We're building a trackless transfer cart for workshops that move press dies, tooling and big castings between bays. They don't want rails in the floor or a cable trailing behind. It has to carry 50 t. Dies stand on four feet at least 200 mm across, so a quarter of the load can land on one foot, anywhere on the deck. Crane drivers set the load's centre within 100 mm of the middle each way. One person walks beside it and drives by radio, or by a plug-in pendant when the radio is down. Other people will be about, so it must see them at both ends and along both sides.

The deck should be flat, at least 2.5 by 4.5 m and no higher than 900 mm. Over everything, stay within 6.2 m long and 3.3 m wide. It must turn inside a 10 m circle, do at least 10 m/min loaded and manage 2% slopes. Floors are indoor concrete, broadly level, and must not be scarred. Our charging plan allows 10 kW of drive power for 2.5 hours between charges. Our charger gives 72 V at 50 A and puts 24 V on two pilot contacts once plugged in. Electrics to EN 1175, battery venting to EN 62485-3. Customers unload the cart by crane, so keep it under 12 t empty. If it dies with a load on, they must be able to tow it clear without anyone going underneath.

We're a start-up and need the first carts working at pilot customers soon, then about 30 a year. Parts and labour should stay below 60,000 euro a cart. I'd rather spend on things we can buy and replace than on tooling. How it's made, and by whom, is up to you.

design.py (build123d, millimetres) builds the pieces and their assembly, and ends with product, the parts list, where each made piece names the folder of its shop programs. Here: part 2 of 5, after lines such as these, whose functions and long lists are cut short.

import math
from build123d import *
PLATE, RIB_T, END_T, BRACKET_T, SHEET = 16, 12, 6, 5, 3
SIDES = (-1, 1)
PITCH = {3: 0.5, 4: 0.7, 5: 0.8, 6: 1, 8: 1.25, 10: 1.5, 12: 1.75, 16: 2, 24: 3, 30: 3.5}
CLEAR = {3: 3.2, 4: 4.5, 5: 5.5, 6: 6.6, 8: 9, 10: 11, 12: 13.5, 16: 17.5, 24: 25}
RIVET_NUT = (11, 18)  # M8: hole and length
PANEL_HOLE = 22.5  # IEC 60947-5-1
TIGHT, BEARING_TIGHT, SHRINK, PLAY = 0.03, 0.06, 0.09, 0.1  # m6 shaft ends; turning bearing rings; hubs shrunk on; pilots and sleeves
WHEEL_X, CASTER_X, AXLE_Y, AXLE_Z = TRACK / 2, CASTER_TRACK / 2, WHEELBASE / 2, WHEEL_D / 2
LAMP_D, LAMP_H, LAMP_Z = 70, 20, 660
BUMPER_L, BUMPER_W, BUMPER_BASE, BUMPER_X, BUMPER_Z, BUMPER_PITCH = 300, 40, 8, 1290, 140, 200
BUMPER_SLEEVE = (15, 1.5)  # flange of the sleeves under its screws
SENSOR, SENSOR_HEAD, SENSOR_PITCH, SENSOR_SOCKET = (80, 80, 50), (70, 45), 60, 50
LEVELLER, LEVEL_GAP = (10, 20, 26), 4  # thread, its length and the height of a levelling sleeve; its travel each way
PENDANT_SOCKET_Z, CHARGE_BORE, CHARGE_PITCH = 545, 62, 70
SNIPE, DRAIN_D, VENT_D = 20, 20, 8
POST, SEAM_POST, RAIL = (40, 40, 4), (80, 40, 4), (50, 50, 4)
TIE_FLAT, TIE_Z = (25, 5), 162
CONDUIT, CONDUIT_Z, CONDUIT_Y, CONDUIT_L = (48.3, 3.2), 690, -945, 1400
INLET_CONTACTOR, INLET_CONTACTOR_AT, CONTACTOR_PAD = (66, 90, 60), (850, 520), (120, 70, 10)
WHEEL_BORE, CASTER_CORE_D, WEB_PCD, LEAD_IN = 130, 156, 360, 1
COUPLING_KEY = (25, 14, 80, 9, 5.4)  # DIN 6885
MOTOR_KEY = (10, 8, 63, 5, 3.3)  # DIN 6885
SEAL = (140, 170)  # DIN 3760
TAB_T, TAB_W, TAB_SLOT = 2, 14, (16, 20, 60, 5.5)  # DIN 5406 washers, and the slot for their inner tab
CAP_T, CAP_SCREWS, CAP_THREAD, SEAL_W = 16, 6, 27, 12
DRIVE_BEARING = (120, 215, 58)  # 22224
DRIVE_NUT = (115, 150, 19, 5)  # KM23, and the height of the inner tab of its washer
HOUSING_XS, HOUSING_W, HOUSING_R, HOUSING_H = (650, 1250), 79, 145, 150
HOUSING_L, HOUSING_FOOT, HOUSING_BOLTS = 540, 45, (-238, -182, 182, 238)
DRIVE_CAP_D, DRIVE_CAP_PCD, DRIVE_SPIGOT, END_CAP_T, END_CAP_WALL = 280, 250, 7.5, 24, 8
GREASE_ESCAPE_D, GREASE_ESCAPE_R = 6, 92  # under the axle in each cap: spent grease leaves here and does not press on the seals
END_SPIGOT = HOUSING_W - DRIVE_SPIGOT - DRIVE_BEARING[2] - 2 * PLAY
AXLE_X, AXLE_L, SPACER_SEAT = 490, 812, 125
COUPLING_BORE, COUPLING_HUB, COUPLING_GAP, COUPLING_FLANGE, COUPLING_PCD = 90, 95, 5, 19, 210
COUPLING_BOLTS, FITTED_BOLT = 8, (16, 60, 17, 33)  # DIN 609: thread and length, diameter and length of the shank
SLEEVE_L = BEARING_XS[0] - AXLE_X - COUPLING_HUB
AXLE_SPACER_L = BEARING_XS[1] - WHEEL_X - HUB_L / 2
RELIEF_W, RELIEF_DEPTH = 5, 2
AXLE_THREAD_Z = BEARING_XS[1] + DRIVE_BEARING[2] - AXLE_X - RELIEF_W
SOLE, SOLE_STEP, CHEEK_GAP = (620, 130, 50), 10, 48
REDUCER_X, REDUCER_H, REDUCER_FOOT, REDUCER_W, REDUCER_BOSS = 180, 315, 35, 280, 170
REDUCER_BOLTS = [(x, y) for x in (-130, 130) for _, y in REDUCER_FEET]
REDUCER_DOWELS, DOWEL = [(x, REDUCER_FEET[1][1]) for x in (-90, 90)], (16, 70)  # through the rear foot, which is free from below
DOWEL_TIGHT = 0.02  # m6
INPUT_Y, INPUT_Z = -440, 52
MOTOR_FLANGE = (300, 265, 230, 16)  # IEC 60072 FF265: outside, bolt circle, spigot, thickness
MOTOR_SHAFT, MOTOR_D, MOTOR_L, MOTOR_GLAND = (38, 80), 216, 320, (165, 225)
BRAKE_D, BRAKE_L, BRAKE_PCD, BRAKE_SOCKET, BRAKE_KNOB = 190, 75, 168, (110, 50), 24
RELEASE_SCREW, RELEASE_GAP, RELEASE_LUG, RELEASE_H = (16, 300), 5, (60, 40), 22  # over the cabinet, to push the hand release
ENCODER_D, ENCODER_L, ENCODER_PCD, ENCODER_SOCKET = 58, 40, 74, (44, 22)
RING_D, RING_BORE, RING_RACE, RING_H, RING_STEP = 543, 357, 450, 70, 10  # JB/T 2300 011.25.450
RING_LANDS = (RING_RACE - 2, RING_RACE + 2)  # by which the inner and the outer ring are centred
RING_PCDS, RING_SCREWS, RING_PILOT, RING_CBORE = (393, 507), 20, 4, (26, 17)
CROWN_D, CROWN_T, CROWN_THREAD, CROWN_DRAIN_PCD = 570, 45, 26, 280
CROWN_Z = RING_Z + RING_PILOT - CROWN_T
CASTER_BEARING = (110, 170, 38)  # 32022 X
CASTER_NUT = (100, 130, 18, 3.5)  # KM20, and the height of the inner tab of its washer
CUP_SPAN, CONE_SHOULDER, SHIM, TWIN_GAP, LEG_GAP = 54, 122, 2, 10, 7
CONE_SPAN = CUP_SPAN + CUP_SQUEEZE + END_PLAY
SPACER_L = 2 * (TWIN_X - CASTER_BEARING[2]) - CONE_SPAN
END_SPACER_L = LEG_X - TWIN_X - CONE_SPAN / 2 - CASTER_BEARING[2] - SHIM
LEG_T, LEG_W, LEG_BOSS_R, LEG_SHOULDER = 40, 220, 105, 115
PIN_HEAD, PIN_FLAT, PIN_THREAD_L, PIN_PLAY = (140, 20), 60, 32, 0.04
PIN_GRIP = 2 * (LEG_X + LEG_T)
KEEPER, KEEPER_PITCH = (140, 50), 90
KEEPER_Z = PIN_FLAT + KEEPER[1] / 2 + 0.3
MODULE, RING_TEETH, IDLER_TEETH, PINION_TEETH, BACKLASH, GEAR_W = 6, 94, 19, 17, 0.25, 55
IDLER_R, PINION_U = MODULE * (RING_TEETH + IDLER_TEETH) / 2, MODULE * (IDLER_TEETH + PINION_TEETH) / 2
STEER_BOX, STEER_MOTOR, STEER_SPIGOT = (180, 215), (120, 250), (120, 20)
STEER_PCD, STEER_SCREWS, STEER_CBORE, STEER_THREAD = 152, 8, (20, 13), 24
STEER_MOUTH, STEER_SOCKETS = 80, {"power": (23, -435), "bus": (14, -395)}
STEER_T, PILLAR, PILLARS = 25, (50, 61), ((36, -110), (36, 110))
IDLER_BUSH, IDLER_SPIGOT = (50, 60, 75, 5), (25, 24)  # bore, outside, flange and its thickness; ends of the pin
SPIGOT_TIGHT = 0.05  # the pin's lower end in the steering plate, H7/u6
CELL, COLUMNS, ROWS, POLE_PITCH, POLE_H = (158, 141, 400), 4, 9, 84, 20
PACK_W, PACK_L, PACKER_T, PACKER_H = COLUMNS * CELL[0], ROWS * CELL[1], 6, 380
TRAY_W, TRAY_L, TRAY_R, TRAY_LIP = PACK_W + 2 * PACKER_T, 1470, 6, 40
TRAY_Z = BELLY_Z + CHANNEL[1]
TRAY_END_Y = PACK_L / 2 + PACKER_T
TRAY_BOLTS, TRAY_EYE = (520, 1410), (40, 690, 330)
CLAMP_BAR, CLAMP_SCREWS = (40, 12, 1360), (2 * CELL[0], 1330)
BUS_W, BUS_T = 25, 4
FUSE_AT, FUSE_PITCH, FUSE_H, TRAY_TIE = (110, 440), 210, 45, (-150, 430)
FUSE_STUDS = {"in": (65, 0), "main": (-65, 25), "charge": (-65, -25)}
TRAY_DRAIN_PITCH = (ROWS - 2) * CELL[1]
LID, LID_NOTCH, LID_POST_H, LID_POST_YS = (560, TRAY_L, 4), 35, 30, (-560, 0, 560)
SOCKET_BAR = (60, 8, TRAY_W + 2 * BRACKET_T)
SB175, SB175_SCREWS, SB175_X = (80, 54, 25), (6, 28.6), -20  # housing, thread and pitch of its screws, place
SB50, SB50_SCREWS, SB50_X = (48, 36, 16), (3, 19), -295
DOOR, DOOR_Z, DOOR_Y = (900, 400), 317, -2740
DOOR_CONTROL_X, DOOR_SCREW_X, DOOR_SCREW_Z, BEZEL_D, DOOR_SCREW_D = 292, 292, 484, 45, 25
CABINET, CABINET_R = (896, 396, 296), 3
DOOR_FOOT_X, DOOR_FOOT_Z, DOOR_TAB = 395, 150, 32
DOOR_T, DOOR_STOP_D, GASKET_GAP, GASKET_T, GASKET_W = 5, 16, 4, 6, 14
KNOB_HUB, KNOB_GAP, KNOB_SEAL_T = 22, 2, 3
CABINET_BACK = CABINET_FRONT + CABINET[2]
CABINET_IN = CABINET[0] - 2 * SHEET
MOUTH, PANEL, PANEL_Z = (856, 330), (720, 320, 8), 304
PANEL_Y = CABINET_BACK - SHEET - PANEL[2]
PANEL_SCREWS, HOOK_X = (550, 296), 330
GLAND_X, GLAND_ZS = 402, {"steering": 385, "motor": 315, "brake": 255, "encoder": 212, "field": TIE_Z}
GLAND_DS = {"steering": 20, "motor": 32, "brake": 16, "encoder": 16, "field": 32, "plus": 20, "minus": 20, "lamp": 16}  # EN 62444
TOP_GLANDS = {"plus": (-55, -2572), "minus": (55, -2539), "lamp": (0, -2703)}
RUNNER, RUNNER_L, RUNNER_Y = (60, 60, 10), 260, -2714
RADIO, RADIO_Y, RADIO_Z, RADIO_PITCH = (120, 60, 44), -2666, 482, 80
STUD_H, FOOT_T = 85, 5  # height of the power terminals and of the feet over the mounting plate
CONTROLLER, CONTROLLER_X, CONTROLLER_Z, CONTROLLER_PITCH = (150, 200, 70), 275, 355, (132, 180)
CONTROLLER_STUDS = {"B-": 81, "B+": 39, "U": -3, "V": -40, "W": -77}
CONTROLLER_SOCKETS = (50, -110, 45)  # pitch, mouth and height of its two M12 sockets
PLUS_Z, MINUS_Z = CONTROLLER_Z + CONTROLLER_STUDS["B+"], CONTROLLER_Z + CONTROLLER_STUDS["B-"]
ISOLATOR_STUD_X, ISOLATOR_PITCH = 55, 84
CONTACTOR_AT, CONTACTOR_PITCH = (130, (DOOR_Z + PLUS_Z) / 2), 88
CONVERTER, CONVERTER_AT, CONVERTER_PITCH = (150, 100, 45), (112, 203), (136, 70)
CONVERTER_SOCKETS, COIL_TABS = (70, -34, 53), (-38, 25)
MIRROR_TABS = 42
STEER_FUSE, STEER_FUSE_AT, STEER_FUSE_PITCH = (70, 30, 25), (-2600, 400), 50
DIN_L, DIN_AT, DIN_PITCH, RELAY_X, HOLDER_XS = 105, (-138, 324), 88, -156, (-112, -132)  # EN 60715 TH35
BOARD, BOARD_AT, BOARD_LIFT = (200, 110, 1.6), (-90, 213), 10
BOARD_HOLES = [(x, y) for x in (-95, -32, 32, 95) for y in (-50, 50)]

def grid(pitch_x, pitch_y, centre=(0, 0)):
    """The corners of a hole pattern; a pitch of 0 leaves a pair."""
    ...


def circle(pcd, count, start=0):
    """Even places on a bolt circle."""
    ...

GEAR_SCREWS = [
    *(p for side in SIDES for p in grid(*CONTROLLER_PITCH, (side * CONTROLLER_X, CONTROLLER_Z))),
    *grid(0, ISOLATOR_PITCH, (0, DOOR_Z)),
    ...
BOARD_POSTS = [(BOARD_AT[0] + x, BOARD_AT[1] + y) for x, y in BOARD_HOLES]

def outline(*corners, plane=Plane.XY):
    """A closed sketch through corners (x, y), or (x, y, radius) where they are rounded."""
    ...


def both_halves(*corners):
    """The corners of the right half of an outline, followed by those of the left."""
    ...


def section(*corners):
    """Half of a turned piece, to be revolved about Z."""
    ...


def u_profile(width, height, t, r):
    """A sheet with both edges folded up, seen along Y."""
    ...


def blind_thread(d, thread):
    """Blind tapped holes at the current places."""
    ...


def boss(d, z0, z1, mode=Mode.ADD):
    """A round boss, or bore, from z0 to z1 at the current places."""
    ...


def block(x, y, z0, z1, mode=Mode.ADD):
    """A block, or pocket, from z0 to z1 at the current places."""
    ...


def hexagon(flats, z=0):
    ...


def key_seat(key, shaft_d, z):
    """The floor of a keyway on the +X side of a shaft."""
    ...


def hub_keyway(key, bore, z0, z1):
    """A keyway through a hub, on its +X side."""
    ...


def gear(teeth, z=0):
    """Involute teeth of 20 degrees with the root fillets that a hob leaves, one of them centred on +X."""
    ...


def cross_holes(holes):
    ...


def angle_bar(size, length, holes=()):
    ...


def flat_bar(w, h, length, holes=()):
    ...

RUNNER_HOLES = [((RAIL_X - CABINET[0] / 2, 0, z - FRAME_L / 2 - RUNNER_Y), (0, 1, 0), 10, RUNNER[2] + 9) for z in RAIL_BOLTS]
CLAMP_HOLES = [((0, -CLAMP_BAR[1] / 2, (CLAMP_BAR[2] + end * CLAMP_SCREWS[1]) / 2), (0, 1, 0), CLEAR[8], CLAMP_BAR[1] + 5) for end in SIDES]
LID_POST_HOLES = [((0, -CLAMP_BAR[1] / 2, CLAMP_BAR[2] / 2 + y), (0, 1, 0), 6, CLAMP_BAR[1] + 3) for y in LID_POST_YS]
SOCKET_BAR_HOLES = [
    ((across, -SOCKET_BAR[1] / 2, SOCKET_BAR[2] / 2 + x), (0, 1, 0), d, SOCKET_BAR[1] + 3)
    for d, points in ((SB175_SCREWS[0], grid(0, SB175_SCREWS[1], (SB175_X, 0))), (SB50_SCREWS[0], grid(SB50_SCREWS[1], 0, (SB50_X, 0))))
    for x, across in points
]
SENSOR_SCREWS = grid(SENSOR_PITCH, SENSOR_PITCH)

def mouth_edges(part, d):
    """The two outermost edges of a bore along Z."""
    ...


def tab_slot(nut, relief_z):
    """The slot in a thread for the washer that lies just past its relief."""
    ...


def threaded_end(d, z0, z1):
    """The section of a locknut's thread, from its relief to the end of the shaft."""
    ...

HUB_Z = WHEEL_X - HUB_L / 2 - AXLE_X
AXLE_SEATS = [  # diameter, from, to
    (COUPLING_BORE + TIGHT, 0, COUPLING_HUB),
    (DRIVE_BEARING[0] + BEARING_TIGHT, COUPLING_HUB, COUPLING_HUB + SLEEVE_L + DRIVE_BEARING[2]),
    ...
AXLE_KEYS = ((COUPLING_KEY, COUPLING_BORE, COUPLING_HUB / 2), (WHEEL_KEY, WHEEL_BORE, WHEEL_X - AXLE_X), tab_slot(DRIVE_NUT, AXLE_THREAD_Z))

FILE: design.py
def axle_section():
    corners = [(0, 0)]
    for d, z0, z1 in AXLE_SEATS:
        corners += [(d / 2, z0, LEAD_IN) if z0 < HUB_Z else (d / 2, z0), (d / 2, z1, LEAD_IN) if z1 >= HUB_Z else (d / 2, z1)]
    return corners + threaded_end(DRIVE_NUT[0], AXLE_THREAD_Z, AXLE_L)


def make_drive_axle():
    with BuildPart() as axle:
        revolve(section(*axle_section()), Axis.Z)
        for key, d, z in AXLE_KEYS:
            extrude(key_seat(key, d, z), key[1], mode=Mode.SUBTRACT)
    return axle.part


def sleeve_section(bore, d, length):
    r = (bore + PLAY) / 2
    return [(r, 0, LEAD_IN), (d / 2, 0, LEAD_IN), (d / 2, length, LEAD_IN), (r, length, LEAD_IN)]


AXLE_SPACER = sleeve_section(SPACER_SEAT, SEAL[0], AXLE_SPACER_L)
SEAL_SLEEVE = sleeve_section(DRIVE_BEARING[0] + BEARING_TIGHT, SEAL[0], SLEEVE_L)
PIN_SPACER = sleeve_section(CASTER_BEARING[0], SEAL[0], SPACER_L)
CONE_SPACER = sleeve_section(CASTER_BEARING[0], CONE_SHOULDER, CONE_SPAN)  # inside the cages of the 32022 X; ground to suit its own wheel and bearings
END_SPACER = sleeve_section(CASTER_BEARING[0], SEAL[0], END_SPACER_L)


def turned(corners):
    with BuildPart() as piece:
        revolve(section(*corners), Axis.Z)
    return piece.part


def make_axle_spacer():
    return turned(AXLE_SPACER)


def make_seal_sleeve():
    return turned(SEAL_SLEEVE)


def make_pin_spacer():
    return turned(PIN_SPACER)


def make_cone_spacer():
    return turned(CONE_SPACER)


def make_end_spacer():
    return turned(END_SPACER)


def housing_outline(stock=0):
    """The foot is toward +Y; stock is left on its sole and ends."""
    x, y = HOUSING_L / 2, HOUSING_H - HOUSING_FOOT
    step = HOUSING_H - 2 * SOLE_STEP
    with BuildSketch() as sketch:
        add(outline(*both_halves((HOUSING_R, 0), (HOUSING_R, y, 10), (x - 4, y), (x - 4, step), (x + stock, step), (x + stock, HOUSING_H + stock))))
        Circle(HOUSING_R)
    return sketch.sketch


HOUSING_CAP_HOLES = circle(DRIVE_CAP_PCD, CAP_SCREWS, 30)


def make_bearing_housing():
    with BuildPart() as housing:
        extrude(housing_outline(), HOUSING_W)
        Hole(DRIVE_BEARING[1] / 2)
        chamfer(mouth_edges(housing, DRIVE_BEARING[1]), LEAD_IN)
        with Locations(*HOUSING_CAP_HOLES):
            Hole((10 - PITCH[10]) / 2)
            boss(10, 0, CAP_THREAD, Mode.SUBTRACT)
            boss(10, HOUSING_W - CAP_THREAD, HOUSING_W, Mode.SUBTRACT)
        cross_holes([((x, HOUSING_H, HOUSING_W / 2), (0, -1, 0), CLEAR[24], HOUSING_FOOT) for x in HOUSING_BOLTS])
        cross_holes([((HOUSING_R, 0, HOUSING_W / 2), (-1, 0, 0), d, depth) for d, depth in ((10, 12), (8.5, 45))])  # grease way
    return housing.part


def cap_section(spigot, sealed):
    """A bearing cap whose flange lies on z = 0, with a seat for a lip seal, or closed."""
    pilot, nose, r = (DRIVE_BEARING[1] - PLAY) / 2, DRIVE_BEARING[1] / 2 - 10, DRIVE_CAP_D / 2
    t = CAP_T if sealed else END_CAP_T
    outside = [(nose, -spigot), (pilot, -spigot, LEAD_IN), (pilot, 0), (r, 0), (r, t, LEAD_IN)]
    if not sealed:
        return [*outside, (0, t), (0, t - END_CAP_WALL), (nose, t - END_CAP_WALL)]
    throat, seat = SEAL[0] / 2 + 5, SEAL[1] / 2
    return [*outside, (seat, t, LEAD_IN), (seat, t - SEAL_W), (throat, t - SEAL_W), (throat, 0), (nose, 0)]


SEAL_CAP, END_CAP = cap_section(DRIVE_SPIGOT, True), cap_section(END_SPIGOT, False)


def cap(corners):
    with BuildPart() as piece:
        revolve(section(*corners), Axis.Z)
        with PolarLocations(DRIVE_CAP_PCD / 2, CAP_SCREWS):
            Hole(CLEAR[10] / 2)
        with Locations((-GREASE_ESCAPE_R, 0)):
            Hole(GREASE_ESCAPE_D / 2)
    return piece.part


def make_seal_cap():
    return cap(SEAL_CAP)


def make_end_cap():
    return cap(END_CAP)


# Casters

CROWN_DRAINS = circle(CROWN_DRAIN_PCD, 4, 45)


def make_fork_crown():
    face, pilot = CROWN_T - RING_PILOT, (RING_LANDS[1] - 3 * PLAY) / 2
    with BuildPart() as crown:
        revolve(section((0, 0), (CROWN_D / 2, 0), (CROWN_D / 2, face), (pilot, face), (pilot, CROWN_T, LEAD_IN), (0, CROWN_T)), Axis.Z)
        with Locations((0, 0, face)), PolarLocations(RING_PCDS[1] / 2, RING_SCREWS):
            blind_thread(16, CROWN_THREAD)
        with Locations(*CROWN_DRAINS):
            Hole(CLEAR[8] / 2)
    return crown.part


def make_fork_leg():
    """Its origin is on the wheel's axis."""
    x, top = LEG_W / 2, CROWN_Z - AXLE_Z
    shoulder = top - LEG_SHOULDER
    angle = math.atan2(shoulder, x) - math.acos(LEG_BOSS_R / math.hypot(x, shoulder))
    corners = both_halves((LEG_BOSS_R * math.cos(angle), LEG_BOSS_R * math.sin(angle)), (x, shoulder), (x, top))
    with BuildPart() as leg:
        with BuildSketch():
            with BuildLine():
                Polyline(*corners)
                ThreePointArc(corners[-1], (0, -LEG_BOSS_R), corners[0])
            make_face()
        extrude(amount=LEG_T)
        Hole(CASTER_BEARING[0] / 2)
        chamfer(mouth_edges(leg, CASTER_BEARING[0]), LEAD_IN)
        with Locations(*grid(KEEPER_PITCH, 0, (0, KEEPER_Z))):
            Hole(16 / 2)
    return leg.part


PIN_D, PIN_SHANK = CASTER_BEARING[0] - PIN_PLAY, PIN_GRIP - RELIEF_W
PIN_SECTION = [
    (0, -PIN_HEAD[1]), (PIN_HEAD[0] / 2, -PIN_HEAD[1], 2), (PIN_HEAD[0] / 2, 0), (PIN_D / 2, 0), (PIN_D / 2, PIN_SHANK, 2),
    *threaded_end(CASTER_NUT[0], PIN_SHANK, PIN_SHANK + PIN_THREAD_L),
]
PIN_SLOT = tab_slot(CASTER_NUT, PIN_SHANK)


def make_caster_pin():
    with BuildPart() as pin:
        revolve(section(*PIN_SECTION), Axis.Z)
        split(bisect_by=Plane.YZ.offset(PIN_FLAT), keep=Keep.BOTTOM)
        extrude(key_seat(*PIN_SLOT), TAB_SLOT[1], mode=Mode.SUBTRACT)
    return pin.part


def make_keeper():
    with BuildPart() as keeper:
        with BuildSketch():
            RectangleRounded(*KEEPER, 6)
        extrude(amount=PLATE)
        with Locations(*grid(KEEPER_PITCH, 0)):
            Hole(CLEAR[16] / 2)
    return keeper.part


STEER_HOLES = circle(STEER_PCD, STEER_SCREWS, 180 / STEER_SCREWS)


def make_steering_plate():
    """Its origin is on the idler's pin, and X points to the pinion."""
    with BuildPart() as plate:
        extrude(outline(*[(u, side * v, r) for side in SIDES for u, v, r in ((198, 25, 40), (165, 75, 60), (60, 140, 30), (-40, 140, 50))[::side]]), STEER_T)
        Hole(IDLER_SPIGOT[0] / 2)
        with Locations(*PILLARS):
            Hole(CLEAR[16] / 2)
        with Locations((PINION_U, 0, STEER_T)):
            Hole((STEER_SPIGOT[0] + PLAY / 2) / 2)
            with Locations(*STEER_HOLES):
                CounterBoreHole(CLEAR[12] / 2, STEER_CBORE[0] / 2, STEER_CBORE[1])
    return plate.part


def make_steering_pillar():
    (d, length), bore = PILLAR, CLEAR[16] / 2
    return turned([(bore, 0), (d / 2, 0, LEAD_IN), (d / 2, length, LEAD_IN), (bore, length)])


JOURNAL_D, SPIGOT_D, PRESSED_D = IDLER_BUSH[0] - 2 * PIN_PLAY, IDLER_SPIGOT[0] - PIN_PLAY, IDLER_SPIGOT[0] + SPIGOT_TIGHT


def make_idler_pin():
    """Its lower end is pressed into the steering plate, which keeps it from turning; the upper one slides into the caster seat."""
    r, end, length = JOURNAL_D / 2, IDLER_SPIGOT[1], PILLAR[1]
    lower = [(0, -end), (PRESSED_D / 2, -end, LEAD_IN), (PRESSED_D / 2, 0), (r, 0, LEAD_IN)]
    upper = [(r, length, LEAD_IN), (SPIGOT_D / 2, length), (SPIGOT_D / 2, length + end, LEAD_IN), (0, length + end)]
    return turned([*lower, *upper])


def make_idler():
    with BuildPart() as idler:
        extrude(gear(IDLER_TEETH), GEAR_W)
        Hole(IDLER_BUSH[1] / 2)
        chamfer(mouth_edges(idler, IDLER_BUSH[1]), LEAD_IN)
    return idler.part


# Battery


def make_battery_tray():
    d, y, z = TRAY_EYE
    with BuildPart() as tray:
        extrude(u_profile(TRAY_W + 2 * BRACKET_T, CELL[2] + BRACKET_T, BRACKET_T, TRAY_R), TRAY_L / 2, both=True)
        with GridLocations(*TRAY_BOLTS, 2, 2):
            Hole(CLEAR[12] / 2)
        with Locations(*grid(0, TRAY_DRAIN_PITCH)):
            Hole(DRAIN_D / 2)
        with Locations(Plane.YZ), Locations(*grid(2 * y, 0, (0, z))):
            Hole(d / 2)
    return tray.part


def make_tray_end():
    """The wall lies in XY; its lip folds up at the top."""
    t, top = BRACKET_T, CELL[2]
    with BuildPart() as wall:
        fold = outline((0, 0), (top, 0, TRAY_R + t), (top, TRAY_LIP), (top - t, TRAY_LIP), (top - t, t, TRAY_R), (0, t), plane=Plane.YZ)
        extrude(fold, TRAY_W / 2, both=True)
        fillet(wall.edges().filter_by(Axis.Z).group_by(Axis.Y)[0], TRAY_R + 1)
        cross_holes(TRAY_END_HOLES)
    return wall.part


TRAY_END_HOLES = [
    *(((x, CELL[2], CLAMP_SCREWS[1] / 2 - TRAY_END_Y), (0, -1, 0), RIVET_NUT[0], 12) for x, _ in grid(CLAMP_SCREWS[0], 0)),
    *(((x, z - TRAY_Z - BRACKET_T, 0), (0, 0, 1), 5, 10) for x, z in grid(FUSE_PITCH, 0, FUSE_AT)),
]


def packer(length):
    with BuildPart() as pad:
        block(length, PACKER_H, 0, PACKER_T)
    return pad.part


def make_side_packer():
    return packer(PACK_L)


def make_end_packer():
    return packer(PACK_W)


def make_clamp_bar():
    return flat_bar(*CLAMP_BAR, CLAMP_HOLES + LID_POST_HOLES)


def make_socket_bar():
    return flat_bar(*SOCKET_BAR, SOCKET_BAR_HOLES)


LID_POSTS = [(x, y) for x, _ in grid(CLAMP_SCREWS[0], 0) for y in LID_POST_YS]


def make_battery_lid():
    """It keeps tools and tackle off poles, links and fuses, and is open all round for the gas; its notched corners leave the tray's bolts free."""
    x, y = LID[0] / 2, LID[1] / 2
    notch_x, notch_y = (pitch / 2 - LID_NOTCH for pitch in TRAY_BOLTS)
    corner = [(x, notch_y, 10), (notch_x, notch_y, 20), (notch_x, y, 10)]
    with BuildPart() as lid:
        extrude(outline(*both_halves(*((u, -v, r) for u, v, r in reversed(corner)), *corner)), LID[2])
        with Locations(*LID_POSTS):
            Hole(CLEAR[6] / 2)
    return lid.part


def busbar(stations, d):
    with BuildPart() as bar:
        with BuildSketch(), Locations(((stations[0] + stations[-1]) / 2, 0)):
            RectangleRounded(stations[-1] - stations[0] + 3 * d, BUS_W, 8)
        extrude(amount=BUS_T)
        with Locations(*[(x, 0) for x in stations]):
            Hole(CLEAR[d] / 2)
    return bar.part


def make_cell_link():
    return busbar([end * (CELL[1] - POLE_PITCH) / 2 for end in SIDES], 10)


def make_column_link():
    return busbar([end * CELL[0] / 2 for end in SIDES], 10)


def make_plus_busbar():
    return busbar([-CONTROLLER_X, CONTACTOR_AT[0], CONTROLLER_X], 8)


def make_minus_busbar():
    return busbar([-CONTROLLER_X, ISOLATOR_STUD_X, CONTROLLER_X], 8)


def make_isolator_link():
    return busbar([ISOLATOR_STUD_X, CONTACTOR_AT[0]], 8)


# Cabinet: X across, Y up from the middle of the door, Z from the back toward the door

BACK_HOLES = [
    *((side * GLAND_X, z - DOOR_Z, GLAND_DS[name] + 0.5) for side in SIDES for name, z in GLAND_ZS.items()),
    *((x, y, CLEAR[6]) for x, y in grid(*PANEL_SCREWS, (0, PANEL_Z - DOOR_Z))),
]
ROOF_HOLES = [(x, CABINET_BACK - y, GLAND_DS[name] + 0.5) for name, (x, y) in TOP_GLANDS.items()]


def make_cabinet_shell():
    with BuildPart() as shell:
        with BuildSketch(Plane.YZ):
            add(Plane.XZ.to_local_coords(u_profile(CABINET[1], CABINET[2], SHEET, CABINET_R)))
        extrude(amount=CABINET_IN / 2, both=True)
        cross_holes([((x, y, 0), (0, 0, 1), d, SHEET) for x, y, d in BACK_HOLES])
        cross_holes([((x, CABINET[1] / 2, z), (0, -1, 0), d, SHEET) for x, z, d in ROOF_HOLES])
    return shell.part


def make_cabinet_side():
    """X runs from the back toward the door."""
    y, r = CABINET[1] / 2, CABINET_R + SHEET
    with BuildPart() as side:
        extrude(outline((0, -y, r), (CABINET[2], -y), (CABINET[2], y), (0, y, r)), SHEET)
        with Locations(*grid(STEER_FUSE_PITCH, 0, (CABINET_BACK - STEER_FUSE_AT[0], STEER_FUSE_AT[1] - DOOR_Z))):
            Hole(CLEAR[5] / 2)
    return side.part


def make_radio_side():
    with BuildPart() as side:
        add(make_cabinet_side())
        with Locations((CABINET_BACK - RADIO_Y, RADIO_Z - DOOR_Z)):
            Hole(20 / 2)
            with Locations(*grid(RADIO_PITCH, 0)):
                Hole(CLEAR[5] / 2)
    return side.part


DOOR_SCREWS = grid(2 * DOOR_SCREW_X, 0, (0, DOOR_SCREW_Z - DOOR_Z)) + grid(2 * DOOR_FOOT_X, 0, (0, DOOR_FOOT_Z - DOOR_Z))


def make_cabinet_frame():
    with BuildPart() as frame:
        with BuildSketch():
            Rectangle(*CABINET[:2])
            with Locations((0, PANEL_Z - DOOR_Z)):
                RectangleRounded(*MOUTH, 6, mode=Mode.SUBTRACT)
            with Locations(*DOOR_SCREWS[2:]):
                RectangleRounded(DOOR_TAB, DOOR_TAB, 4)
        extrude(amount=BRACKET_T)
        with Locations(*DOOR_SCREWS):
            Hole(8 / 2)
    return frame.part


def make_door_stop():
    """A boss for a door screw's thread, which also sets the squeeze of the gasket."""
    with BuildPart() as stop:
        boss(DOOR_STOP_D, 0, GASKET_GAP)
        Hole(8 / 2)
    return stop.part


def make_cabinet_runner():
    return angle_bar(RUNNER, RUNNER_L, RUNNER_HOLES)


def make_release_lug():
    """It stands on the cabinet's roof, in line with a brake's lever."""
    width, height = RELEASE_LUG
    with BuildPart() as lug:
        extrude(outline(*both_halves((width / 2, -RELEASE_H), (width / 2, height - RELEASE_H, 12))), PLATE)
        Hole(RELEASE_SCREW[0] / 2)
    return lug.part


def make_tie_bar():
    return flat_bar(*TIE_FLAT, CABINET_IN)


PANEL_THREADS = {
    3: [(x, z - PANEL_Z) for x, z in BOARD_POSTS],
    5: [(x, z - PANEL_Z) for x, z in GEAR_SCREWS],
    6: grid(*PANEL_SCREWS),
    8: [(ISOLATOR_STUD_X, MINUS_Z - PANEL_Z)],
}


def make_mounting_plate():
    """It spreads the controllers' heat into the back wall."""
    with BuildPart() as plate:
        with BuildSketch():
            RectangleRounded(*PANEL[:2], 6)
        extrude(amount=PANEL[2])
        for d, places in PANEL_THREADS.items():
            with Locations(*places):
                Hole(d / 2)
    return plate.part


def make_door():
    with BuildPart() as door:
        with BuildSketch():
            RectangleRounded(*DOOR, 4)
        extrude(amount=DOOR_T)
        with GridLocations(DOOR_CONTROL_X, 0, 3, 1):
            Hole(PANEL_HOLE / 2)
        with Locations(*DOOR_SCREWS):
            Hole(CLEAR[8] / 2)
    return door.part


def make_door_hook():
    """It drops over the lower edge of the cabinet's mouth with the gasket still free; X points into the cabinet."""
    throat = GASKET_T + BRACKET_T + 0.5
    with BuildPart() as hook:
        extrude(outline((0, 0), (throat, 0), (throat, -3), (throat + 2, -6), (22, -6, 2), (22, 12, 4), (0, 30)), BRACKET_T)
    return hook.part


def make_door_gasket():
    with BuildPart() as gasket:
        with BuildSketch():
            RectangleRounded(CABINET[0] - 4, CABINET[1] - 4, 4)
            RectangleRounded(CABINET[0] - 4 - 2 * GASKET_W, CABINET[1] - 4 - 2 * GASKET_W, 4, mode=Mode.SUBTRACT)
            with Locations(*[(x, y + math.copysign(5, y)) for x, y in DOOR_SCREWS]):
                RectangleRounded(DOOR_STOP_D + GASKET_W, DOOR_STOP_D + GASKET_W + 10, 6)
            with Locations(*DOOR_SCREWS):
                Circle(DOOR_STOP_D / 2 + 0.5, mode=Mode.SUBTRACT)
        extrude(amount=GASKET_T)
    return gasket.part


def make_knob_seal():
    with BuildPart() as seal:
        boss(BEZEL_D - 5, 0, KNOB_SEAL_T)
        Hole(KNOB_HUB / 2 + 1)
    return seal.part

def make_control_board():
    with BuildPart() as board:
        block(BOARD[0], BOARD[1], 0, BOARD[2])
        with Locations(*BOARD_HOLES):
            Hole(CLEAR[3] / 2)
    return board.part


# Bought: bearings and shaft parts

RACE_GAP = 0.05


def spherical_race(gap):
    """The raceway of the spherical roller bearing."""
    _, d, w = DRIVE_BEARING
    return [(d / 2 - depth + gap, z) for depth, z in ((13, 5), (9, w / 2 - 3), (9, w / 2 + 3), (13, w - 5))]


def make_bearing_inner():
    bore, _, w = DRIVE_BEARING
    r = bore / 2
    return turned([(r, 0, 2), (r + 12, 0), (r + 12, 5), *spherical_race(0), (r + 12, w - 5), (r + 12, w), (r, w, 2)])


def make_bearing_outer():
    _, d, w = DRIVE_BEARING
    r = d / 2
    return turned([(r - 13, 0), *spherical_race(RACE_GAP), (r - 13, w), (r, w, 2), (r, 0, 2)])


def make_bearing_cone():
    bore, d, w = CASTER_BEARING
    r = bore / 2
    return turned([(r, 0, 2), (r + 6, 0), (r + 6, 4), (d / 2 - 10, 4), (d / 2 - 4, 28), (r + 15, 33), (r + 15, w), (r, w, 2)])


def make_bearing_cup():
    r = CASTER_BEARING[1] / 2
    return turned([(r - 11 + RACE_GAP, 0), (r, 0, 2), (r, 29), (r - 3.75 + RACE_GAP, 29)])


def make_lip_seal():
    lip, r = SEAL[0] / 2, SEAL[1] / 2
    return turned([(r - 3, 0), (r, 0, 0.5), (r, SEAL_W), (lip + 3, SEAL_W), (lip, 4), (lip, 3), (lip + 4, 2), (lip + 5, SEAL_W - 3), (r - 3, SEAL_W - 3)])


def locknut(size):
    d, outside, height, _ = size
    with BuildPart() as nut:
        revolve(section((d / 2, 0), (outside / 2, 0, 4), (outside / 2, height), (d / 2, height)), Axis.Z)
        with PolarLocations(outside / 2, 4):
            block(10, 12, 0, height, Mode.SUBTRACT)
    return nut.part


def tab_washer(size):
    """The inner tab lies in the shaft's slot; an outer one is folded into a slot of the nut."""
    d, outside, _, tab = size
    with BuildPart() as washer:
        boss(outside + 8, 0, TAB_T)
        Hole((d + PLAY) / 2)
        with Locations((d / 2, 0)):
            block(2 * tab, TAB_W, 0, TAB_T)
        with Locations((outside / 2 - 2, 0)):
            block(TAB_T, 11, 0, 12)
    return washer.part


def make_axle_nut():
    return locknut(DRIVE_NUT)


def make_axle_washer():
    return tab_washer(DRIVE_NUT)


def make_pin_nut():
    return locknut(CASTER_NUT)


def make_pin_washer():
    return tab_washer(CASTER_NUT)


def make_shim():
    bore, r = (CASTER_BEARING[0] + PLAY) / 2, SEAL[0] / 2
    return turned([(bore, 0), (r, 0), (r, SHIM), (bore, SHIM)])


def make_key(key):
    with BuildPart() as piece:
        with BuildSketch():
            SlotOverall(key[2], key[0])
        extrude(amount=key[1])
    return piece.part


COUPLING_HOLES = circle(COUPLING_PCD, COUPLING_BOLTS, 180 / COUPLING_BOLTS)  # reamed H7: the shanks carry the peak torque at 50 MPa


def make_coupling_half():
    end = COUPLING_GAP / 2 + COUPLING_HUB
    r = (COUPLING_BORE + TIGHT - SHRINK) / 2
    with BuildPart() as half:
        revolve(section(
            (r, COUPLING_GAP / 2, LEAD_IN), (80, COUPLING_GAP / 2), (80, 0), (120, 0), (120, COUPLING_FLANGE, 1),
            (88, COUPLING_FLANGE), (88, 75, 6), (66, 75), (66, end, 1), (r, end, LEAD_IN),
        ), Axis.Z)
        hub_keyway(COUPLING_KEY, COUPLING_BORE, 0, end)
        with Locations(*COUPLING_HOLES):
            Hole(FITTED_BOLT[2] / 2)
    return half.part


def ring_race(gap):
    r, z = RING_RACE / 2 + gap, RING_H / 2
    return [(r, z - 12), (r + 12, z), (r, z + 12)]


def make_slewing_inner():
    r, land = RING_BORE / 2, RING_LANDS[0] / 2
    with BuildPart() as ring:
        revolve(section((r, RING_STEP, LEAD_IN), (land, RING_STEP), *ring_race(0), (land, RING_H, LEAD_IN), (r, RING_H, LEAD_IN)), Axis.Z)
        with PolarLocations(RING_PCDS[0] / 2, RING_SCREWS):
            Hole(16 / 2)
        with Locations(Plane((r, 0, RING_H / 2), z_dir=(-1, 0, 0))):
            boss(9, -2, 14)  # grease nipple
    return ring.part


def make_slewing_outer():
    r, land, top = RING_D / 2, RING_LANDS[1] / 2, RING_H - RING_STEP
    with BuildPart() as ring:
        extrude(gear(RING_TEETH, RING_STEP), top - RING_STEP)
        Hole(RING_PCDS[1] / 2)
        revolve(section((land, 0), *ring_race(2 * RACE_GAP), (land, top), (r, top), (r, 0, LEAD_IN)), Axis.Z)
        with Locations((0, 0, top)), PolarLocations(RING_PCDS[1] / 2, RING_SCREWS):
            CounterBoreHole(CLEAR[16] / 2, RING_CBORE[0] / 2, RING_CBORE[1])
    return ring.part


def make_idler_bush():
    bore, d, flange, t = IDLER_BUSH
    r = (d + BEARING_TIGHT) / 2
    return turned([(bore / 2, 0, 0.5), (flange / 2, 0), (flange / 2, t), (r, t), (r, t + GEAR_W, LEAD_IN), (bore / 2, t + GEAR_W, 0.5)])


PINION_STEPS = [(70, -90, -60), (110, -60, -10), (70, -10, STEER_T + IDLER_BUSH[3])]  # its shaft and the last planet carrier


def make_steering_drive():
    """The flange lies on z = 0, the sockets point to +X and the brake's hand release to -X."""
    (d, length), (width, motor) = STEER_BOX, STEER_MOTOR
    r, spigot = d / 2, STEER_SPIGOT[0] / 2
    with BuildPart() as drive:
        revolve(section((0, STEER_SPIGOT[1]), (spigot, STEER_SPIGOT[1], LEAD_IN), (spigot, 0), (r, 0), (r, -150, 4), (r - 12, -150), (r - 12, -length, 4), (0, -length)), Axis.Z)
        with BuildSketch(Plane.XY.offset(-length)):
            RectangleRounded(width, width, 18)
        extrude(amount=-motor)
        for size, z in STEER_SOCKETS.values():
            with Locations(Plane((0, 0, z), z_dir=(1, 0, 0))):
                boss(size, 0, STEER_MOUTH)
        with Locations(Plane((0, 0, 40 - length - motor), z_dir=(-1, 0, 0))):
            boss(10, 0, width / 2 + 40)
            boss(20, width / 2 + 40, width / 2 + 65)
        extrude(hexagon(36, -length - motor), -20)  # cap over the motor's winding square
        shaft_steps(PINION_STEPS, RACE_GAP, Mode.SUBTRACT)
        with Locations(*STEER_HOLES):
            boss(12, -STEER_THREAD, 0, Mode.SUBTRACT)
    return drive.part


def make_steering_pinion():
    with BuildPart() as pinion:
        shaft_steps(PINION_STEPS)
        extrude(gear(PINION_TEETH, PINION_STEPS[-1][2]), GEAR_W)
    return pinion.part


# Bought: gear motor

OUTPUT_END = AXLE_X - COUPLING_GAP - REDUCER_X
OUTPUT_STEPS = [(100, -160, -45), (320, -45, 45), (100, 45, OUTPUT_END - COUPLING_HUB)]  # shaft and last wheel
INPUT_STEPS = [(70, 8, 110), (90, 110, 140), (50, 140, 281)]
ROTOR_STEPS = [(40, 0, 60), (130, 60, 260), (40, 260, MOTOR_L)]
TAIL, TAIL_L, STUB = (28, 22), 24, (15, 12)  # diameters and flats for brake and encoder


def shaft_steps(steps, gap=0, mode=Mode.ADD):
    for d, z0, z1 in steps:
        boss(d + 2 * gap, z0 - gap, z1 + gap, mode)


def make_reducer_case():
    """It hangs by its feet: X along the output, the input toward -Y."""
    sole = REDUCER_H - REDUCER_FOOT
    inlet = Plane((0, INPUT_Y, INPUT_Z), (1, 0, 0), (0, 1, 0))
    with BuildPart() as case:
        extrude(outline((190, sole), (-230, sole), (-230, -80, 60), (-120, -188, 80), (100, -188, 80), (190, -95, 80), plane=Plane.YZ), REDUCER_W / 2, both=True)
        fillet(case.edges().filter_by(lambda e: abs(e.center().X) > REDUCER_W / 2 - 1 and e.center().Z < sole - 1), 14)
        with Locations((0, -20)):
            block(320, 560, sole, REDUCER_H)
        with Locations(*grid(0, 150)):
            block(316, 20, 60, sole)  # ribs
        with Locations(Plane.YZ):
            boss(176, -REDUCER_BOSS, REDUCER_BOSS)
        with Locations(inlet):
            boss(MOTOR_FLANGE[0], 0, 20)
            boss(190, 20, 220)
            boss(MOTOR_FLANGE[2] + PLAY / 2, 0, 6, Mode.SUBTRACT)
            boss(INPUT_STEPS[0][0] + 2, 6, 8, Mode.SUBTRACT)
            shaft_steps(INPUT_STEPS, RACE_GAP, Mode.SUBTRACT)
            with PolarLocations(MOTOR_FLANGE[1] / 2, 4, 45):
                boss(12, 0, 20, Mode.SUBTRACT)
        with Locations(Plane.YZ):
            shaft_steps([*OUTPUT_STEPS, (100, -REDUCER_BOSS, 0)], RACE_GAP, Mode.SUBTRACT)
        with Locations(*REDUCER_BOLTS):
            boss(26, sole, REDUCER_H, Mode.SUBTRACT)
        with Locations(*REDUCER_DOWELS):
            boss(DOWEL[0], REDUCER_H - DOWEL[1] / 2, REDUCER_H, Mode.SUBTRACT)
        extrude(hexagon(27, REDUCER_H), 24)  # breather
        extrude(hexagon(27, -198), 12)  # drain plug
    return case.part


def make_reducer_output():
    with BuildPart() as shaft:
        shaft_steps([*OUTPUT_STEPS, (COUPLING_BORE + TIGHT, OUTPUT_END - COUPLING_HUB, OUTPUT_END)])
        chamfer(shaft.edges().sort_by(Axis.Z)[-1], LEAD_IN)
        extrude(key_seat(COUPLING_KEY, COUPLING_BORE, OUTPUT_END - COUPLING_HUB / 2), COUPLING_KEY[1], mode=Mode.SUBTRACT)
    return shaft.part


def make_reducer_input():
    with BuildPart() as shaft:
        shaft_steps(INPUT_STEPS)
        boss(MOTOR_SHAFT[0] + TIGHT, 0, MOTOR_SHAFT[1] + 2, Mode.SUBTRACT)
        hub_keyway(MOTOR_KEY, MOTOR_SHAFT[0], 0, MOTOR_SHAFT[1] + 2)
    return shaft.part


def make_reducer_cap():
    with BuildPart() as plug:
        boss(OUTPUT_STEPS[0][0] + 2 * RACE_GAP, -REDUCER_BOSS, OUTPUT_STEPS[0][1] - 2)
    return plug.part


def make_motor_stator():
    """The flange lies on z = 0, the terminal box toward +X."""
    flange, pcd, spigot, t = MOTOR_FLANGE
    with BuildPart() as stator:
        revolve(section((0, -4), (spigot / 2, -4, LEAD_IN), (spigot / 2, 0), (flange / 2, 0), (flange / 2, t), (MOTOR_D / 2, t), (MOTOR_D / 2, MOTOR_L, 8), (0, MOTOR_L)), Axis.Z)
        with PolarLocations(MOTOR_D / 2, 24, 7.5):
            block(30, 5, 60, MOTOR_L - 20)
        with Locations((150, 0)):
            block(100, 120, 70, MOTOR_GLAND[1] - 30)
        with Locations((MOTOR_GLAND[0], 0)):
            boss(38, MOTOR_GLAND[1] - 30, MOTOR_GLAND[1])
        shaft_steps([(40, -4, 0), *ROTOR_STEPS], RACE_GAP, Mode.SUBTRACT)
        with PolarLocations(pcd / 2, 4, 45):
            boss(14.5, 0, t, Mode.SUBTRACT)
        with PolarLocations(BRAKE_PCD / 2, 4, 45):
            boss(8, MOTOR_L - 20, MOTOR_L, Mode.SUBTRACT)
    return stator.part


def two_flats(size, z, play=0):
    """The section by which the motor's tail turns brake disc and encoder."""
    d, flats = size
    with BuildSketch(Plane.XY.offset(z)) as sketch:
        Circle((d + play) / 2)
        Rectangle(2 * d, flats + play, mode=Mode.INTERSECT)
    return sketch.sketch


def make_motor_rotor():
    d, length = MOTOR_SHAFT
    with BuildPart() as rotor:
        shaft_steps([(d, -length, 0), *ROTOR_STEPS])
        chamfer(rotor.edges().sort_by(Axis.Z)[0], LEAD_IN)
        extrude(two_flats(TAIL, MOTOR_L), TAIL_L)
        extrude(two_flats(STUB, MOTOR_L), BRAKE_L + 30)
        extrude(key_seat(MOTOR_KEY, d, -length / 2 - 2), MOTOR_KEY[1], mode=Mode.SUBTRACT)
    return rotor.part


def make_brake_magnet():
    """Flange, armature and magnet, with the hand release toward +X and the socket toward -X."""
    with BuildPart() as brake:
        boss(BRAKE_D, 0, BRAKE_L)
        chamfer(brake.edges().sort_by(Axis.Z)[-1], 2)
        with BuildSketch(Plane.XY.offset(40)):
            add(outline((-12, -101), (112, -101, 60), (112, 101, 60), (-12, 101), (-12, 93), (104, 93, 52), (104, -93, 52), (-12, -93)))
        extrude(amount=20)
        with Locations(Plane((0, 0, BRAKE_SOCKET[1]), z_dir=(1, 0, 0))):
            boss(12, 108, 170)
            boss(BRAKE_KNOB, 170, 205)
            boss(14, -BRAKE_SOCKET[0], -80)
        shaft_steps([(TAIL[0] + 4, 0, BRAKE_L), (146, 10, 22)], 0.2, Mode.SUBTRACT)
        with PolarLocations(BRAKE_PCD / 2, 4, 45):
            Hole(CLEAR[8] / 2)
        with Locations(*grid(0, ENCODER_PCD)):
            boss(5, BRAKE_L - 12, BRAKE_L, Mode.SUBTRACT)
    return brake.part


def make_brake_disc():
    with BuildPart() as disc:
        boss(142, 10, 22)
        extrude(two_flats(TAIL, 0, PLAY), TAIL_L, mode=Mode.SUBTRACT)
    return disc.part


ENCODER_STEPS = [(24, 2, 12), (44, 12, 20), (24, 20, 32)]  # hub and code disc


def make_encoder_body():
    with BuildPart() as body:
        boss(ENCODER_PCD + 14, 0, FOOT_T)
        boss(ENCODER_D, 0, ENCODER_L)
        with Locations(Plane((0, 0, ENCODER_SOCKET[1]), z_dir=(-1, 0, 0))):
            boss(14, 24, ENCODER_SOCKET[0])
        shaft_steps([(24, 0, 2), *ENCODER_STEPS], 0.2, Mode.SUBTRACT)
        with Locations(*grid(0, ENCODER_PCD)):
            Hole(CLEAR[5] / 2)
    return body.part


def make_encoder_hub():
    with BuildPart() as hub:
        shaft_steps(ENCODER_STEPS)
        extrude(two_flats(STUB, 0, PIN_PLAY), ENCODER_L, mode=Mode.SUBTRACT)
    return hub.part


# Bought: electrics


def studs(places, shoulder):
    """M8 power terminals on their pillars."""
    with Locations(*places):
        boss(20, FOOT_T, shoulder)
        boss(8, shoulder, shoulder + 18)


def foot(size, holes):
    """The base plate by which a unit is screwed down."""
    with BuildSketch() as sketch:
        RectangleRounded(*size, 4)
        with Locations(*holes):
            Circle(CLEAR[5] / 2, mode=Mode.SUBTRACT)
    return sketch.sketch


def make_cell():
    with BuildPart() as cell:
        block(CELL[0], CELL[1], 0, CELL[2])
        chamfer(cell.edges().filter_by(Axis.Z), 4)
        boss(28, CELL[2], CELL[2] + 12)  # valve
        with Locations(*grid(0, POLE_PITCH)):
            boss(24, CELL[2], CELL[2] + POLE_H)
            boss(10, CELL[2], CELL[2] + POLE_H, Mode.SUBTRACT)
    return cell.part


def make_fuse_block():
    with BuildPart() as fuses:
        extrude(foot((FUSE_PITCH + 20, 90), grid(FUSE_PITCH, 0)), FOOT_T)
        block(170, 84, FOOT_T, 25)
        with Locations(*grid(0, 50)):
            block(70, 26, 25, FUSE_H + 8)
        studs(FUSE_STUDS.values(), FUSE_H)
    return fuses.part


def battery_socket(size, screws):
    """It lies on its side, with its mouth toward +X."""
    (length, width, height), (d, pitch) = size, screws
    with BuildPart() as housing:
        block(length, width, 0, height)
        fillet(housing.edges().filter_by(Axis.X), 2)
        with Locations(*grid(0, pitch)):
            Hole(CLEAR[d] / 2)
    return housing.part


def make_battery_socket():
    return battery_socket(SB175, SB175_SCREWS)


def make_tray_socket():
    return battery_socket(SB50, SB50_SCREWS)


def make_steering_fuse():
    with BuildPart() as holder:
        block(*STEER_FUSE[:2], 0, STEER_FUSE[2])
        chamfer(holder.edges().group_by(Axis.Z)[-1], 3)
        with Locations(*grid(STEER_FUSE_PITCH, 0)):
            boss(5, 0, 9, Mode.SUBTRACT)
    return holder.part


def make_controller():
    w, h, depth = CONTROLLER
    with BuildPart() as unit:
        block(w - 34, h, FOOT_T, depth)
        chamfer(unit.edges().group_by(Axis.Z)[-1], 6)
        extrude(foot((w, h), grid(*CONTROLLER_PITCH)), FOOT_T)
        with GridLocations(0, 16, 1, 9):
            block(w, 4, FOOT_T, 40)  # fins
        studs([(0, y) for y in CONTROLLER_STUDS.values()], STUD_H)
        pitch, mouth, height = CONTROLLER_SOCKETS
        with Locations(Plane.XZ), Locations(*grid(pitch, 0, (0, height))):
            boss(14, h / 2, -mouth)
    return unit.part


SPINDLE_END = PANEL_Y - DOOR_Y + 16
SPINDLE_STEPS = [(14, 20, 40), (44, 40, 70), (14, 70, 105)]  # contact rotor and its journals


def make_isolator():
    with BuildPart() as switch:
        extrude(foot((60, ISOLATOR_PITCH + 16), grid(0, ISOLATOR_PITCH)), FOOT_T)
        block(66, 66, FOOT_T, 95)
        block(2 * ISOLATOR_STUD_X + 24, 30, FOOT_T, 70)
        studs(grid(2 * ISOLATOR_STUD_X, 0), STUD_H)
        shaft_steps(SPINDLE_STEPS, RACE_GAP, Mode.SUBTRACT)
    return switch.part


def make_isolator_spindle():
    with BuildPart() as spindle:
        shaft_steps(SPINDLE_STEPS)
        block(6, 6, SPINDLE_STEPS[-1][2], SPINDLE_END)
        boss(3, SPINDLE_END - 10, SPINDLE_END, Mode.SUBTRACT)
    return spindle.part


def make_isolator_knob():
    """Its hub runs in the door, which takes a sideways push off the long spindle."""
    with BuildPart() as knob:
        revolve(section((0, -DOOR_T), (KNOB_HUB / 2, -DOOR_T, LEAD_IN), (KNOB_HUB / 2, KNOB_GAP), (BEZEL_D / 2, KNOB_GAP), (BEZEL_D / 2, 9, 3), (0, 9)), Axis.Z)
        with BuildSketch(Plane.XY.offset(9)):
            SlotOverall(38, 13)
        extrude(amount=14)
        block(6.1, 6.1, -DOOR_T, 16, Mode.SUBTRACT)
        with Locations((0, 0, 23)):
            CounterBoreHole(CLEAR[3] / 2, 3.5, 4)
    return knob.part


def make_contactor():
    with BuildPart() as unit:
        extrude(foot((CONTACTOR_PITCH + 16, 50), grid(CONTACTOR_PITCH, 0)), FOOT_T)
        boss(62, FOOT_T, 50)
        block(66, 104, 50, 76)
        with Locations(*[(0, COIL_TABS[0] + 6, z) for z in (COIL_TABS[1], MIRROR_TABS)]):
            Box(24, 12, 14)
        studs(grid(0, PLUS_Z - DOOR_Z), STUD_H)
    return unit.part


def make_inlet_contactor():
    """Its terminals face both ways along Y."""
    w, h, depth = INLET_CONTACTOR
    with BuildPart() as unit:
        block(w, h, FOOT_T, depth)
        chamfer(unit.edges().group_by(Axis.Z)[-1], 5)
        extrude(foot((CONTACTOR_PITCH + 16, 50), grid(CONTACTOR_PITCH, 0)), FOOT_T)
    return unit.part


def make_insulator():
    with BuildPart() as post:
        extrude(hexagon(27), STUD_H)
        boss(8, 1 - PANEL[2], STUD_H + 18)
    return post.part


def make_converter():
    w, h, depth = CONVERTER
    with BuildPart() as unit:
        extrude(foot((w, h), grid(*CONVERTER_PITCH)), FOOT_T)
        block(w - 30, h, FOOT_T, depth)
        with Locations((0, 22)), GridLocations(12, 0, 9, 1):
            block(6, 56, depth - 8, depth, Mode.SUBTRACT)
        pitch, y, mouth = CONVERTER_SOCKETS
        with Locations(*grid(pitch, 0, (0, y))):
            block(24, 12, depth, mouth)
    return unit.part


def make_din_rail():
    with BuildPart() as rail:
        hat = both_halves((13.5, 0), (13.5, 6.5), (17.5, 6.5), (17.5, 7.5), (12.5, 7.5), (12.5, 1))
        extrude(outline(*hat, plane=Plane.YZ), DIN_L / 2, both=True)
        with Locations(*grid(DIN_PITCH, 0)):
            Hole(CLEAR[5] / 2)
    return rail.part


def din_module(width, height, depth):
    """Its foot clips behind the lips of the rail."""
    y = height / 2
    side = both_halves((17.5, 7.5), (17.5, 6.5), (17, 6.5), (18, 3), (y, 3), (y, depth - 25), (y - 20, depth - 25), (y - 20, depth))
    with BuildPart() as module:
        extrude(outline(*side, plane=Plane.YZ), width / 2, both=True)
    return module.part


def make_safety_relay():
    return din_module(22.5, 99, 115)


def make_control_fuse():
    return din_module(18, 80, 70)


def make_radio():
    with BuildPart() as radio:
        block(RADIO[0], RADIO[1], 0, RADIO[2])
        fillet(radio.edges() - radio.edges().group_by(Axis.Z)[0], 6)
        boss(14, -12, 0)
        with Locations(*grid(RADIO_PITCH, 0)):
            boss(5, 0, 12, Mode.SUBTRACT)
    return radio.part


STEM_L = 18  # of the M22 x 1 devices
STEM = [(0, -STEM_L), (11, -STEM_L, 0.5), (11, 0)]


def make_key_switch():
    with BuildPart() as switch:
        revolve(section(*STEM, (BEZEL_D / 2, 0), (BEZEL_D / 2, 3), (15, 3), (15, 14, 2), (0, 14)), Axis.Z)
        extrude(outline(*both_halves((4, 14), (4, 18), (11, 20, 3), (11, 38, 8)), plane=Plane.YZ), 1.2, both=True)
    return switch.part


def make_charge_gauge():
    return turned([*STEM, (BEZEL_D / 2, 0), (BEZEL_D / 2, 12, 2), (18, 12), (18, 10), (0, 10)])


def make_warning_lamp():
    r = LAMP_D / 2
    with BuildPart() as lamp:
        revolve(outline((0, -STEM_L), (11, -STEM_L), (11, 0), (r, 0), (r, 4), (r - 2, 4), (r - 2, LAMP_H, 15), (0, LAMP_H), plane=Plane.XZ), Axis.Z)
    return lamp.part


def make_stop_button():
    with BuildPart() as button:
        revolve(outline((0, -STEM_L), (11, -STEM_L), (11, 0), (15, 0), (15, 12), (10, 12), (10, 20), (20, 20), (20, 33, 8), (0, 33), plane=Plane.XZ), Axis.Z)
    return button.part


CONTACT_L = 56


def make_contact_block():
    with BuildPart() as contacts:
        block(32, 42, 10 - CONTACT_L, 0)
        boss(14, -CONTACT_L, -STEM_L)
        boss(22, -STEM_L, 0, Mode.SUBTRACT)
    return contacts.part


def make_pendant_socket():
    return turned([*STEM, (16, 0), (16, 4), (12, 4), (12, 20, 1), (9, 20), (9, 8), (0, 8)])


CHARGE_BACK = 45


def make_charge_socket():
    with BuildPart() as socket:
        extrude(foot((CHARGE_PITCH + 18, CHARGE_PITCH + 18), grid(CHARGE_PITCH, CHARGE_PITCH)), FOOT_T)
        revolve(section((0, -CHARGE_BACK), (CHARGE_BORE / 2 - 1, -CHARGE_BACK), (CHARGE_BORE / 2 - 1, 0), (35, 0), (35, 55), (41, 55), (41, 68, 4), (0, 68)), Axis.Z)
        with Locations((0, 42)):
            block(36, 18, 44, 66)  # hinge of its flap
        with Locations((0, -44)):
            block(20, 14, 58, 63)
    return socket.part


def make_sensor():
    """It hangs from z = 0 and looks toward +Y and both sides; the socket is at its back."""
    (width, depth, height), (d, head) = SENSOR, SENSOR_HEAD
    with BuildPart() as scanner:
        with BuildSketch():
            RectangleRounded(width, depth, 6)
        extrude(amount=-height)
        revolve(section((0, -height), (d / 2 - 5, -height), (d / 2, 8 - height - head), (d / 2, -height - head, 2), (0, -height - head)), Axis.Z)
        with Locations(Plane((0, 0, -height / 2), z_dir=(0, -1, 0))):
            boss(14, 0, SENSOR_SOCKET)
        with Locations(*SENSOR_SCREWS):
            boss(5, -10, 0, Mode.SUBTRACT)
    return scanner.part


GLAND_FLATS, GLAND_THREAD = {16: 20, 20: 24, 32: 38}, 11


def make_gland(d, bore):
    r = GLAND_FLATS[d] / 2
    with BuildPart() as gland:
        revolve(section((0, -GLAND_THREAD), (d / 2, -GLAND_THREAD), (d / 2, 0), (r - 1, 0), (r - 1, r + 14, 3), (0, r + 14)), Axis.Z)
        extrude(hexagon(2 * r), 4)
        extrude(hexagon(2 * r, 9), r)
        Hole(bore / 2)
    return gland.part


def make_conduit_bush():
    r = CONDUIT[0] / 2 - CONDUIT[1]
    return turned([(r - 1.5, -12), (r, -12, 0.5), (r, 0), (r + 4, 0), (r + 4, 3, 1), (r - 1.5, 3, 2)])


def make_sill_plug():
    w, h, wall = RAIL
    with BuildPart() as plug:
        with BuildSketch():
            RectangleRounded(w, h, 1.5 * wall)
        extrude(amount=4)
        with BuildSketch():
            RectangleRounded(w - 2 * wall, h - 2 * wall, wall)
        extrude(amount=-15)
        block(w - 3 * wall, h - 3 * wall, -15, 0, Mode.SUBTRACT)
    return plug.part


# Bought: fasteners

HEX_HEADS = {8: (13, 5.3), 10: (16, 6.4), 12: (18, 7.5), 16: (24, 10), 24: (36, 15)}
ROUND_HEADS = {3: (5.7, 1.65, 2), 5: (9.5, 2.75, 3), 6: (10.5, 3.3, 4), 8: (14, 4.4, 5)}


def make_hex_bolt(d, length):
    with BuildPart() as bolt:
        extrude(hexagon(HEX_HEADS[d][0]), HEX_HEADS[d][1])
        boss(d, -length, 0)
    return bolt.part


def make_cap_screw(d, length, key):
    with BuildPart() as screw:
        boss(max(1.5 * d, 8.5), 0, d)
        boss(d, -length, 0)
        extrude(hexagon(key, 0.45 * d), d, mode=Mode.SUBTRACT)
    return screw.part


def make_button_screw(d, length):
    head, height, key = ROUND_HEADS[d]
    with BuildPart() as screw:
        revolve(section((0, -length), (d / 2, -length), (d / 2, 0), (head / 2, 0), (head / 2, 0.3 * height), (head / 4, height), (0, height)), Axis.Z)
        extrude(hexagon(key, 0.4 * height), height, mode=Mode.SUBTRACT)
    return screw.part


def make_sunk_screw(d, length, key):
    with BuildPart() as screw:
        revolve(section((0, -length), (d / 2, -length), (d / 2, -0.62 * d), (1.12 * d, 0), (0, 0)), Axis.Z)
        extrude(hexagon(key, -5), 5, mode=Mode.SUBTRACT)
    return screw.part


def make_door_screw():
    with BuildPart() as screw:
        revolve(section((0, -16), (4, -16), (4, 0), (DOOR_SCREW_D / 2, 0), (DOOR_SCREW_D / 2, 10, 2), (0, 10)), Axis.Z)
        block(DOOR_SCREW_D, 2, 7, 10, Mode.SUBTRACT)
    return screw.part


def make_nut(d, flats, height):
    with BuildPart() as nut:
        extrude(hexagon(flats), height)
        Hole(d / 2)
    return nut.part


def make_fitted_bolt():
    d, length, shank, grip = FITTED_BOLT
    with BuildPart() as bolt:
        extrude(hexagon(HEX_HEADS[d][0]), HEX_HEADS[d][1])
        revolve(section((0, -length), (d / 2, -length), (d / 2, -grip - 1), (shank / 2, -grip), (shank / 2, 0), (0, 0)), Axis.Z)
    return bolt.part


CONICAL = {8: (18, 2)}  # DIN 6796 spring washers, pressed flat


def make_pole_bolt():
    """Its head is moulded in plastic, with a skirt that covers the bare land of the link."""
    with BuildPart() as bolt:
        boss(10, -POLE_H, 0)
        boss(30, 0, 4)
        extrude(hexagon(22, 4), 10)
    return bolt.part


def make_terminal_nut():
    with BuildPart() as nut:
        boss(CONICAL[8][0], 0, CONICAL[8][1])
        extrude(hexagon(HEX_HEADS[8][0], CONICAL[8][1]), 6.8)
        Hole(8 / 2)
    return nut.part


def make_terminal_cap():
    """It grips the nut, and the lugs pass under its brim."""
    d, t = CONICAL[8]
    with BuildPart() as boot:
        revolve(section((0, t), (d / 2 - 0.5, t), (d / 2 - 0.5, 13), (BUS_W / 2, 15), (BUS_W / 2, 17, 1), (0, 17)), Axis.Z)
        extrude(hexagon(HEX_HEADS[8][0] - BEARING_TIGHT), 15, mode=Mode.SUBTRACT)
    return boot.part


def make_lid_post():
    with BuildPart() as post:
        extrude(hexagon(13), LID_POST_H)
        boss(6, -10, 0)
        boss(6, LID_POST_H - 15, LID_POST_H, Mode.SUBTRACT)
    return post.part


def make_levelling_sleeve():
    """The scanner is drawn up against the ends of four."""
    d, thread, height = LEVELLER
    with BuildPart() as sleeve:
        boss(d, 0, thread)
        extrude(hexagon(d + 1, thread), height - thread)
        Hole(CLEAR[5] / 2)
    return sleeve.part


def make_rivet_nut():
    d, length = RIVET_NUT
    return turned([(4, -length), (d / 2, -length, 0.5), (d / 2, 0), (4.5, 0), (4.5, 10 - length), (4, 10 - length)])


def make_bumper_sleeve():
    d, t = BUMPER_SLEEVE
    bore, r = CLEAR[6] / 2, CLEAR[8] / 2
    return turned([(bore, -BUMPER_BASE), (r, -BUMPER_BASE), (r, 0), (d / 2, 0), (d / 2, t), (bore, t)])


def make_eye_plug(d):
    with BuildPart() as screw:
        boss(d, -PLATE, 0)
        extrude(hexagon(2 * (d // 4), -6.4), 6.4, mode=Mode.SUBTRACT)
    return screw.part


WASHER_T = 4


def make_washer(bore, d, t):
    return turned([(bore / 2, 0), (d / 2, 0), (d / 2, t), (bore / 2, t)])


def make_dowel():
    r = (DOWEL[0] + DOWEL_TIGHT) / 2
    return turned([(0, 18), (4, 18), (4, 0), (r, 0, 1.6), (r, DOWEL[1], 1.6), (0, DOWEL[1])])


def make_grease_nipple():
    with BuildPart() as nipple:
        revolve(section((0, -8), (5, -8), (5, 2), (2.5, 2), (2.5, 9), (3.3, 10), (3.3, 13, 1), (0, 13)), Axis.Z)
        extrude(hexagon(11), 5)
        Hole(1)
    return nipple.part


def make_board_spacer():
    with BuildPart() as spacer:
        extrude(hexagon(5.5), BOARD_LIFT)
        boss(3, -6, 0)
        boss(3, 2, BOARD_LIFT, Mode.SUBTRACT)
    return spacer.part


# Where the copies stand. Those of the left side come first in each list.

EX, EY, EZ = Vector(1, 0, 0), Vector(0, 1, 0), Vector(0, 0, 1)


def at(x, y, z, up=EZ, across=None):
    """A place, with the ways in which the piece's Z and X point."""
    return Location(Plane((x, y, z), across or (EY if abs(up.X) else EX), up))


def lengthwise(x, t, y=0, z=0):
    """An upright plate along the cart, centred on x."""
    return at(x - t / 2, y, z, EX)


def crosswise(y, t, x=0, z=0):
    """An upright plate across the cart, centred on y."""
    return at(x, y + t / 2, z, -EY)


def outward(side, x, y, z):
    return at(side * x, y, z, side * EX, side * EY)


def on_axle(side, x, way=1):
    return at(side * x, -AXLE_Y, AXLE_Z, side * way * EX, EZ)
